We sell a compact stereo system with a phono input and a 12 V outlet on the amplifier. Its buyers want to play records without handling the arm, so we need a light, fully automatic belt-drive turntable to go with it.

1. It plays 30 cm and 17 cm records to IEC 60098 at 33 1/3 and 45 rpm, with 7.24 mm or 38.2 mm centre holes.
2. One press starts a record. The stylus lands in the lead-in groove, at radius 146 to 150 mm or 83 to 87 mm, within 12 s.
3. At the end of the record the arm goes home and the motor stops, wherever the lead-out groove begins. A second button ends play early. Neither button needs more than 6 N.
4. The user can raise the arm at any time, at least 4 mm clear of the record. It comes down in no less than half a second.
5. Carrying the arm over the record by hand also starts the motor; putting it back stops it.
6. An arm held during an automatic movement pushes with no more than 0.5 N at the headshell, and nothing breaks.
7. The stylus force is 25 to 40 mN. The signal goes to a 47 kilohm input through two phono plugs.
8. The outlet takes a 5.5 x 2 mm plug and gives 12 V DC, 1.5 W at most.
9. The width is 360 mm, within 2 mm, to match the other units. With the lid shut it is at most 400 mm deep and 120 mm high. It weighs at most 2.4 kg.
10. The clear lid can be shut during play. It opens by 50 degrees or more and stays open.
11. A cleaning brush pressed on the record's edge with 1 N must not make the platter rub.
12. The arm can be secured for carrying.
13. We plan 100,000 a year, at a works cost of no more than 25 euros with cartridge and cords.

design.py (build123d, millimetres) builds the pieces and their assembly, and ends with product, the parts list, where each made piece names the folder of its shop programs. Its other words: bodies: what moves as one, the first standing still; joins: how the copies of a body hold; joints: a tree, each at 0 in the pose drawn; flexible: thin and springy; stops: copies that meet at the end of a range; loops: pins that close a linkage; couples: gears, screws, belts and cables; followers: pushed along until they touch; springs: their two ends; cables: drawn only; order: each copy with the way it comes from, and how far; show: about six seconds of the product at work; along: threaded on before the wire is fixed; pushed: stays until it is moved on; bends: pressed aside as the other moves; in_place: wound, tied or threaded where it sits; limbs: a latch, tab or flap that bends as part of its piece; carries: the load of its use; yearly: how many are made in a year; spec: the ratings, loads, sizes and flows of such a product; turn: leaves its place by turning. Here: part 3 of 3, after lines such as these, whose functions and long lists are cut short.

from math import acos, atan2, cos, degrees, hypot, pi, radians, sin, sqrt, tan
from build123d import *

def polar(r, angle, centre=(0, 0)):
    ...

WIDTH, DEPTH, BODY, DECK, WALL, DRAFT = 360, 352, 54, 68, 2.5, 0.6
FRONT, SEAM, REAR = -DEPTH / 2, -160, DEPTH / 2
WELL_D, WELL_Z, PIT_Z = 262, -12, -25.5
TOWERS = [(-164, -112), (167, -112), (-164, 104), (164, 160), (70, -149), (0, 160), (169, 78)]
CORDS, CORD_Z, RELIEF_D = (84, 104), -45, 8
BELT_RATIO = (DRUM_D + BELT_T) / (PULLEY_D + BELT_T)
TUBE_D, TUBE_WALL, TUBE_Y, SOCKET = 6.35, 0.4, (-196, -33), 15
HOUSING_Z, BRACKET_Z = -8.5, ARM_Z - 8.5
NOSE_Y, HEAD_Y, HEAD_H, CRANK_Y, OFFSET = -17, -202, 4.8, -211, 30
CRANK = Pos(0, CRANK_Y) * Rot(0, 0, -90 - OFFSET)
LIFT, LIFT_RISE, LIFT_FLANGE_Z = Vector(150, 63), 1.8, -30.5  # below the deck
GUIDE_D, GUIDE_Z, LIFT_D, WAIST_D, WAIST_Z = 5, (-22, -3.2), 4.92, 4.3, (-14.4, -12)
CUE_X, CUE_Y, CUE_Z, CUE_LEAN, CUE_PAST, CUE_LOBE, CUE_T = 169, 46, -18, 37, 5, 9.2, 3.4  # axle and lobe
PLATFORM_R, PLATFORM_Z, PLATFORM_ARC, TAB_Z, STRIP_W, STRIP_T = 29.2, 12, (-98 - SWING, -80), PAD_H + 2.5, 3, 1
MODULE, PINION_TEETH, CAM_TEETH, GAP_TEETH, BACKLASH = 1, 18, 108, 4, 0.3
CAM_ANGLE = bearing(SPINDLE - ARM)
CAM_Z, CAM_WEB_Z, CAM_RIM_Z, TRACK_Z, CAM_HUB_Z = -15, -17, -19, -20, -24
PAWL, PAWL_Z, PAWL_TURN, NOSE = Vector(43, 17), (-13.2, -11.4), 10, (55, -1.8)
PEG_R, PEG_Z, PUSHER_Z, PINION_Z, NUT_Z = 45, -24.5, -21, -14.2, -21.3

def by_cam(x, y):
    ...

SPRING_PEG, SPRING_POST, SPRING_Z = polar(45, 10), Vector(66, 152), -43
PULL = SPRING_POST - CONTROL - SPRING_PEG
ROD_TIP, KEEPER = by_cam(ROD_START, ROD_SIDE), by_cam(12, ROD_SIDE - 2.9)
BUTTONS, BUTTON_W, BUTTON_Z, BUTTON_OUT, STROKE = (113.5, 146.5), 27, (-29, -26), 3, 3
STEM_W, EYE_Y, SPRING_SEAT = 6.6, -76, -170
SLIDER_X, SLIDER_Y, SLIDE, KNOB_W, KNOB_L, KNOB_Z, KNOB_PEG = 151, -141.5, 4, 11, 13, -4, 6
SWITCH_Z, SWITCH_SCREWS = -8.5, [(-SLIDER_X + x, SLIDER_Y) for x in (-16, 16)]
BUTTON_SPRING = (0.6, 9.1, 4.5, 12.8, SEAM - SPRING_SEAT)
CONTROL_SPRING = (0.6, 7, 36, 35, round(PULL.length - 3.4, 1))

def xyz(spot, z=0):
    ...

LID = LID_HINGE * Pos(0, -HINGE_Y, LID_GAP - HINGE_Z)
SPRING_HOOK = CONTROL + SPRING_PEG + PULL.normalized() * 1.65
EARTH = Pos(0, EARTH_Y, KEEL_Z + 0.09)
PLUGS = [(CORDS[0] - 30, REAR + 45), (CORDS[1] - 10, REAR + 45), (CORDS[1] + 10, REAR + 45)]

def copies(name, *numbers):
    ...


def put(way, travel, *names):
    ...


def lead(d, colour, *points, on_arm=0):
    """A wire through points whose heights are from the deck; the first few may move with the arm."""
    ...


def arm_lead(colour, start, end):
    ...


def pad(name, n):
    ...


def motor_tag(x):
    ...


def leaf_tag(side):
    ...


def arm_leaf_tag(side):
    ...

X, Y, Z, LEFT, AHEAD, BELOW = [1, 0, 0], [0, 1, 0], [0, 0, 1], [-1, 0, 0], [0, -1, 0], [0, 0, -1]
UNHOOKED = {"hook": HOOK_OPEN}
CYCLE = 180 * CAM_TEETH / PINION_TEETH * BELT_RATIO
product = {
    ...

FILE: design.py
    "loops": [
        {"between": ["frame", "rod"], "type": "slot", "at": xyz(ROD_TIP, PIT_Z - 1), "axis": Z, "along": list(polar(1, CAM_ANGLE))},
        {"between": ["reject", "reject lever"], "type": "slot", "at": xyz((BUTTONS[0], EYE_Y), sum(BUTTON_Z) / 2), "axis": Z, "along": X},
        {"between": ["start", "start lever"], "type": "slot", "at": xyz((BUTTONS[1], EYE_Y), sum(BUTTON_Z) / 2), "axis": Z, "along": X},
    ],
    "couples": [
        {"follows": "platter", "drive": "motor", "between": ["Platter-1", "Pulley-1"], "belt": "Belt-1", "ratio": 1 / BELT_RATIO},
        {"follows": "cam", "drive": "platter", "ratio": PINION_TEETH / CAM_TEETH, "between": ["Cam gear-1", "Hub pinion-1"]},
    ],

    "followers": [
        {"joint": "start pawl", "between": ["Start pawl-1", "Start lever-1", "Reset wedge-1"], "pushed": True},
        {"joint": "leaf", "between": ["Leaf switch blade-1", "Start pawl-1"], "toward": 1},
        {"joint": "control", "between": ["Cam follower-1", "Cam gear-1"], "toward": 1},
        {"joint": "lift", "between": ["Lift shaft-1", "Control arm-1"], "toward": -1},  # the cue lever's lobe raises it by the platform's leg
        {"joint": "swing", "between": ["Lead-in adjuster-1", "Control arm-1", "Return wire-1", "Plinth-1"], "pushed": True},
        {"joint": "arm leaf", "between": ["Leaf switch blade-2", "Return link-1"], "toward": 1},
        {"joint": "tilt", "between": ["Arm housing-1", "Lift strip-1"], "toward": -1},
        {"joint": "trip lever", "between": ["Trip lever-1", "Trip rod-1", "Reset wedge-1"], "pushed": True},
        {"joint": "trip pawl", "between": ["Trip pawl-1", "Reject lever-1", "Reset wedge-1"], "pushed": True},
        {"joint": "click", "between": ["click", "Plinth-1"], "toward": -1},
    ],
    "springs": [
        {"copy": "Control spring-1", "from": ["control", xyz(SPRING_HOOK, SPRING_Z)], "to": ["frame", xyz(SPRING_HOOK + PULL.normalized() * CONTROL_SPRING[4], SPRING_Z)]},
        {"copy": "Lift spring-1", "from": ["lift", xyz(LIFT, LIFT_FLANGE_Z)], "to": ["frame", xyz(LIFT, GUIDE_Z[0])]},
        *[{"copy": f"Pawl spring-{n}", "from": [body, xyz(spot, NUT_Z)], "to": ["cam", xyz(spot, CAM_RIM_Z)]}
          for n, body, spot in ((1, "start pawl", by_cam(PAWL.X, PAWL.Y)), (2, "trip pawl", by_cam(-PAWL.X, -PAWL.Y)))],
        *[{"copy": f"Button spring-{n}", "from": [body, xyz((x, SPRING_SEAT), sum(BUTTON_Z) / 2)], "to": ["frame", xyz((x, SPRING_SEAT + BUTTON_SPRING[4]), sum(BUTTON_Z) / 2)]}
          for n, body, x in zip((1, 2), ("reject", "start"), BUTTONS)],
    ],
    "cables": [
        *[lead(1.5, "black", (PLUGS[0][0] + s, PLUGS[0][1], 5 - DECK), (CORDS[0] + s, REAR + 12, CORD_Z), (CORDS[0] + s, REAR - 6, CORD_Z), *pad("J1", n)) for n, s in enumerate((-0.75, 0.75))],
        *[lead(1.5, "black", (*PLUGS[n + 1], 5.5 - DECK), (CORDS[1] + s, REAR + 12, CORD_Z), (CORDS[1] + s, REAR - 6, CORD_Z), *pad("J4", 2 * n)) for n, s in enumerate((-0.75, 0.75))],
        *[lead(0.8, "grey", pad("J4", 2 * n)[0], *pad("J4", 2 * n + 1)) for n in (0, 1)],
        lead(1.2, "red", *pad("J2", 0)[::-1], (0, 125, -27), (-85, 85, -32), (-98, 10, -38), *motor_tag(5)),
        lead(1.2, "orange", *pad("J2", 1)[::-1], (0, 118, -27), (-62, 60, -38), (-62, -50, -38), (10, -90, -38), *leaf_tag(-1)),
        lead(1.2, "blue", *motor_tag(2)[::-1], (-60, -70, -38), (10, -93, -38), *leaf_tag(1)),
        lead(1.2, "orange", *pad("J2", 1)[::-1], (125, 156, -34), *arm_leaf_tag(-1)),
        lead(1.2, "blue", *motor_tag(2)[::-1], (-95, 10, -40), (-82, 85, -34), (0, 135, -30), (60, 168, -30), (125, 162, -34), *arm_leaf_tag(1)),
        *[lead(1, "grey", *motor_tag(x)[::-1], (-143 + x, -100, -32), (sx - SLIDER_X, SLIDER_Y + 3, -27), (sx - SLIDER_X, SLIDER_Y + 3, SWITCH_Z - 12)) for x, sx in ((-5, -6), (-2, 0))],
        *[arm_lead(colour, [*[(CRANK * Pos(x, y * k, 0.4)).position for x, k in ((15, 1), (11, 1.1))], (0, HEAD_Y - 4, 0), (0, TUBE_Y[0], 0), (0, NOSE_Y - 6, 0.5), (0, NOSE_Y + 3, 0)], pad("J3", n))
          for n, (colour, y) in enumerate((("white", -3.8), ("blue", -2.8), ("red", 2.8), ("green", 3.8)))],
        arm_lead("black", [(EARTH * Pos(-5, 0)).position, (-7, -PLATFORM_R, -3), (-6, NOSE_Y - 2, HOUSING_Z - 0.5), (-6, NOSE_Y + 5, HOUSING_Z - 0.5)], pad("J5", 0)),
    ],
    "order": [
        # From above, in a frame that turns over
        {"put": ["Plinth-1"]},
        put(Z, 20, "Spindle washer"), put(Z, 30, "Spindle"), put(BELOW, 20, "Spindle washer-2"), put(BELOW, 20, "Spring washer"), put(BELOW, 20, "Spindle nut"),
        put(Z, 10, *copies("Grommet", 1, 2, 3)),
        {"group": "motor", "steps": [{"put": ["Motor-1", "Motor shaft-1"]}, put(Z, 15, "Pulley"), put(X, 5, "Set screw")]},
        put(BELOW, 50, "@motor"), put(Z, 15, *copies("Motor screw", 1, 2, 3)),
        {"group": "cam", "steps": [{"put": ["Cam gear-1"]}, put(Z, 15, "Start pawl", "Trip lever"), put(Z, 15, "Trip pawl"),
                                   put(BELOW, 10, *copies("Pawl spring", 1, 2)), put(BELOW, 10, *copies("Push nut", 1, 2))]},
        put(Z, 10, "Reset wedge"), put(Z, 15, "Thin screw-2"), put(Z, 30, "@cam"), put(Z, 15, "Washer screw"), put(Z, 15, "Leaf switch", "Leaf switch blade"), put(Z, 15, "Small screw"),
        {**put(BELOW, 70, "Cue lever"), "turn": {"at": xyz((CUE_X, CUE_Y), CUE_Z), "axis": X, "angle": CUE_LEAN}}, put(BELOW, 15, "Washer screw-7"),
        put(Z, 25, "Arm rest"), put(BELOW, 15, "Screw-12"), put(Z, 25, "Arm bush"), put(Z, 10, "Arm washer"),
        {"group": "lift", "steps": [{"put": ["Lift platform-1"]}, put(Z, 5, "Lift strip"), put(BELOW, 10, "Lift shaft")]}, put(Z, 40, "@lift"),
        {"group": "tonearm", "steps": [
            {"put": ["Arm housing-1"]}, put(AHEAD, 20, "Arm tube"), put(BELOW, 10, "Earth lug"), put(BELOW, 10, "Small screw-3"), put(AHEAD, 20, "Headshell"),
            put(BELOW, 15, "Cartridge"), put(BELOW, 10, "Small screw-2"), put(BELOW, 30, "Counterweight"), put(BELOW, 15, "Screw-13"), put(BELOW, 20, "Arm bracket"), put(X, 50, "Pivot pin")]},
        put(Z, 50, "@tonearm"), *[{"put": [name + "-1"], "path": [[0, -12, 0], [14, 0, 4], [0, 0, 30]]} for name in ("Arm hook", "Small wave washer", "Thin screw")],
        # From below, with the arm hooked and the stylus's guard on; the control spring is hooked on once the follower stands in the cam's notch
        put(BELOW, 50, "Lift spring"), put(AHEAD, 10, "Lift clip"), put(BELOW, 30, "Trip rod"), put(BELOW, 15, "Washer screw-6"),
        {"group": "link", "steps": [{"put": ["Return link-1"]}, put(Z, 15, "Wave washer-2"), put(Z, 15, "Lead-in adjuster"), put(LEFT, 10, "Adjuster clip")]},
        put(BELOW, 40, "@link"), put(BELOW, 20, "Screw-11"), put(BELOW, 30, "Leaf switch-2", "Leaf switch blade-2"), put(BELOW, 15, "Small screw-4"),
        {"group": "selector", "steps": [{"put": ["Size selector-1"]}, put(Z, 10, "Knob-2")]},
        put(BELOW, 60, "@selector"), put(BELOW, 10, "Wave washer"), put(BELOW, 15, "Washer screw-5"),
        {"group": "speed switch", "steps": [{"put": ["Speed switch-1", "Speed switch slider-1"]}, put(Z, 10, "Knob")]},
        put(BELOW, 60, "@speed switch"), put(BELOW, 15, *copies("Short screw", 1, 2)),
        *[step for n in (1, 2) for step in ({"group": f"button {n}", "steps": [{"put": [f"Button-{n}"]}, put(Y, 110, f"Button spring-{n}")]}, put(BELOW, 35, f"@button {n}"))],
        put(AHEAD, 20, "Front panel"), put(Y, 15, *copies("Screw", 8, 9, 10)),
        {"group": "control arm", "steps": [{"put": ["Control arm-1"]}, put(Z, 10, "Cam follower"), put(BELOW, 15, "Long washer screw-5"),
                                           put(BELOW, 10, "Return wire"), put(BELOW, 10, "Short screw-3")]},
        put(BELOW, 40, "@control arm"), put(BELOW, 15, "Washer screw-2"), put(BELOW, 20, "Control spring"),
        put(BELOW, 35, "Reject lever"), put(BELOW, 35, "Start lever"), put(BELOW, 15, *copies("Washer screw", 3, 4)),
        put(BELOW, 45, "Cord board"), put(BELOW, 15, *copies("Screw", 14, 15)), put(BELOW, 20, *copies("Strain relief", 1, 2)),
        put(Z, 20, "Power plug", *copies("Phono plug", 1, 2)),
        put(BELOW, 40, "Bottom cover"), put(BELOW, 45, *copies("Screw", *range(1, len(TOWERS) + 1))),
        put(BELOW, 15, *copies("Foot", 1, 2, 3, 4)), put(BELOW, 25, *copies("Long washer screw", 1, 2, 3, 4)),
        put(Z, 45, "Thrust washer"),
        {"group": "platter", "steps": [{"put": ["Platter-1"]}, put(BELOW, 15, "Hub pinion")]},
        put(Z, 45, "@platter"), {"put": ["Belt-1"], "in_place": "wound"}, {"put": ["Platter clip-1"], "path": [[-8, 0, 0], [0, 0, 20]]}, put(Z, 20, "Mat"),
        put(Z, 10, "Adaptor"), *[put(Z, 25, f"Hinge base-{n}", f"Hinge leaf-{n}") for n in (1, 2)],
        {"group": "lid", "steps": [{"put": ["Lid-1"]}, put(Plane(LID).z_dir * -1, 10, *copies("Bumper", 1, 2))]},
        put(Plane(LID).z_dir, 20, "@lid"),
    ],
    "show": [
        {"move": UNHOOKED, "seconds": 0.4},
        {"move": {"start": STROKE}, "seconds": 0.5}, {"move": {"start": 0}, "seconds": 0.2},
        {"move": {"motor": CYCLE}, "seconds": 3, "steady": True},
        {"move": {"reject": STROKE}, "seconds": 0.5}, {"move": {"reject": 0}, "seconds": 0.2},
        {"move": {"motor": 2 * CYCLE}, "seconds": 3, "steady": True},
    ],
    "carries": [{"on": ["Mat-1"], "newtons": 2}],
    "spec": {"size": [WIDTH, None, None], "volts": 12, "watts": 1, "grams": 2100},
}
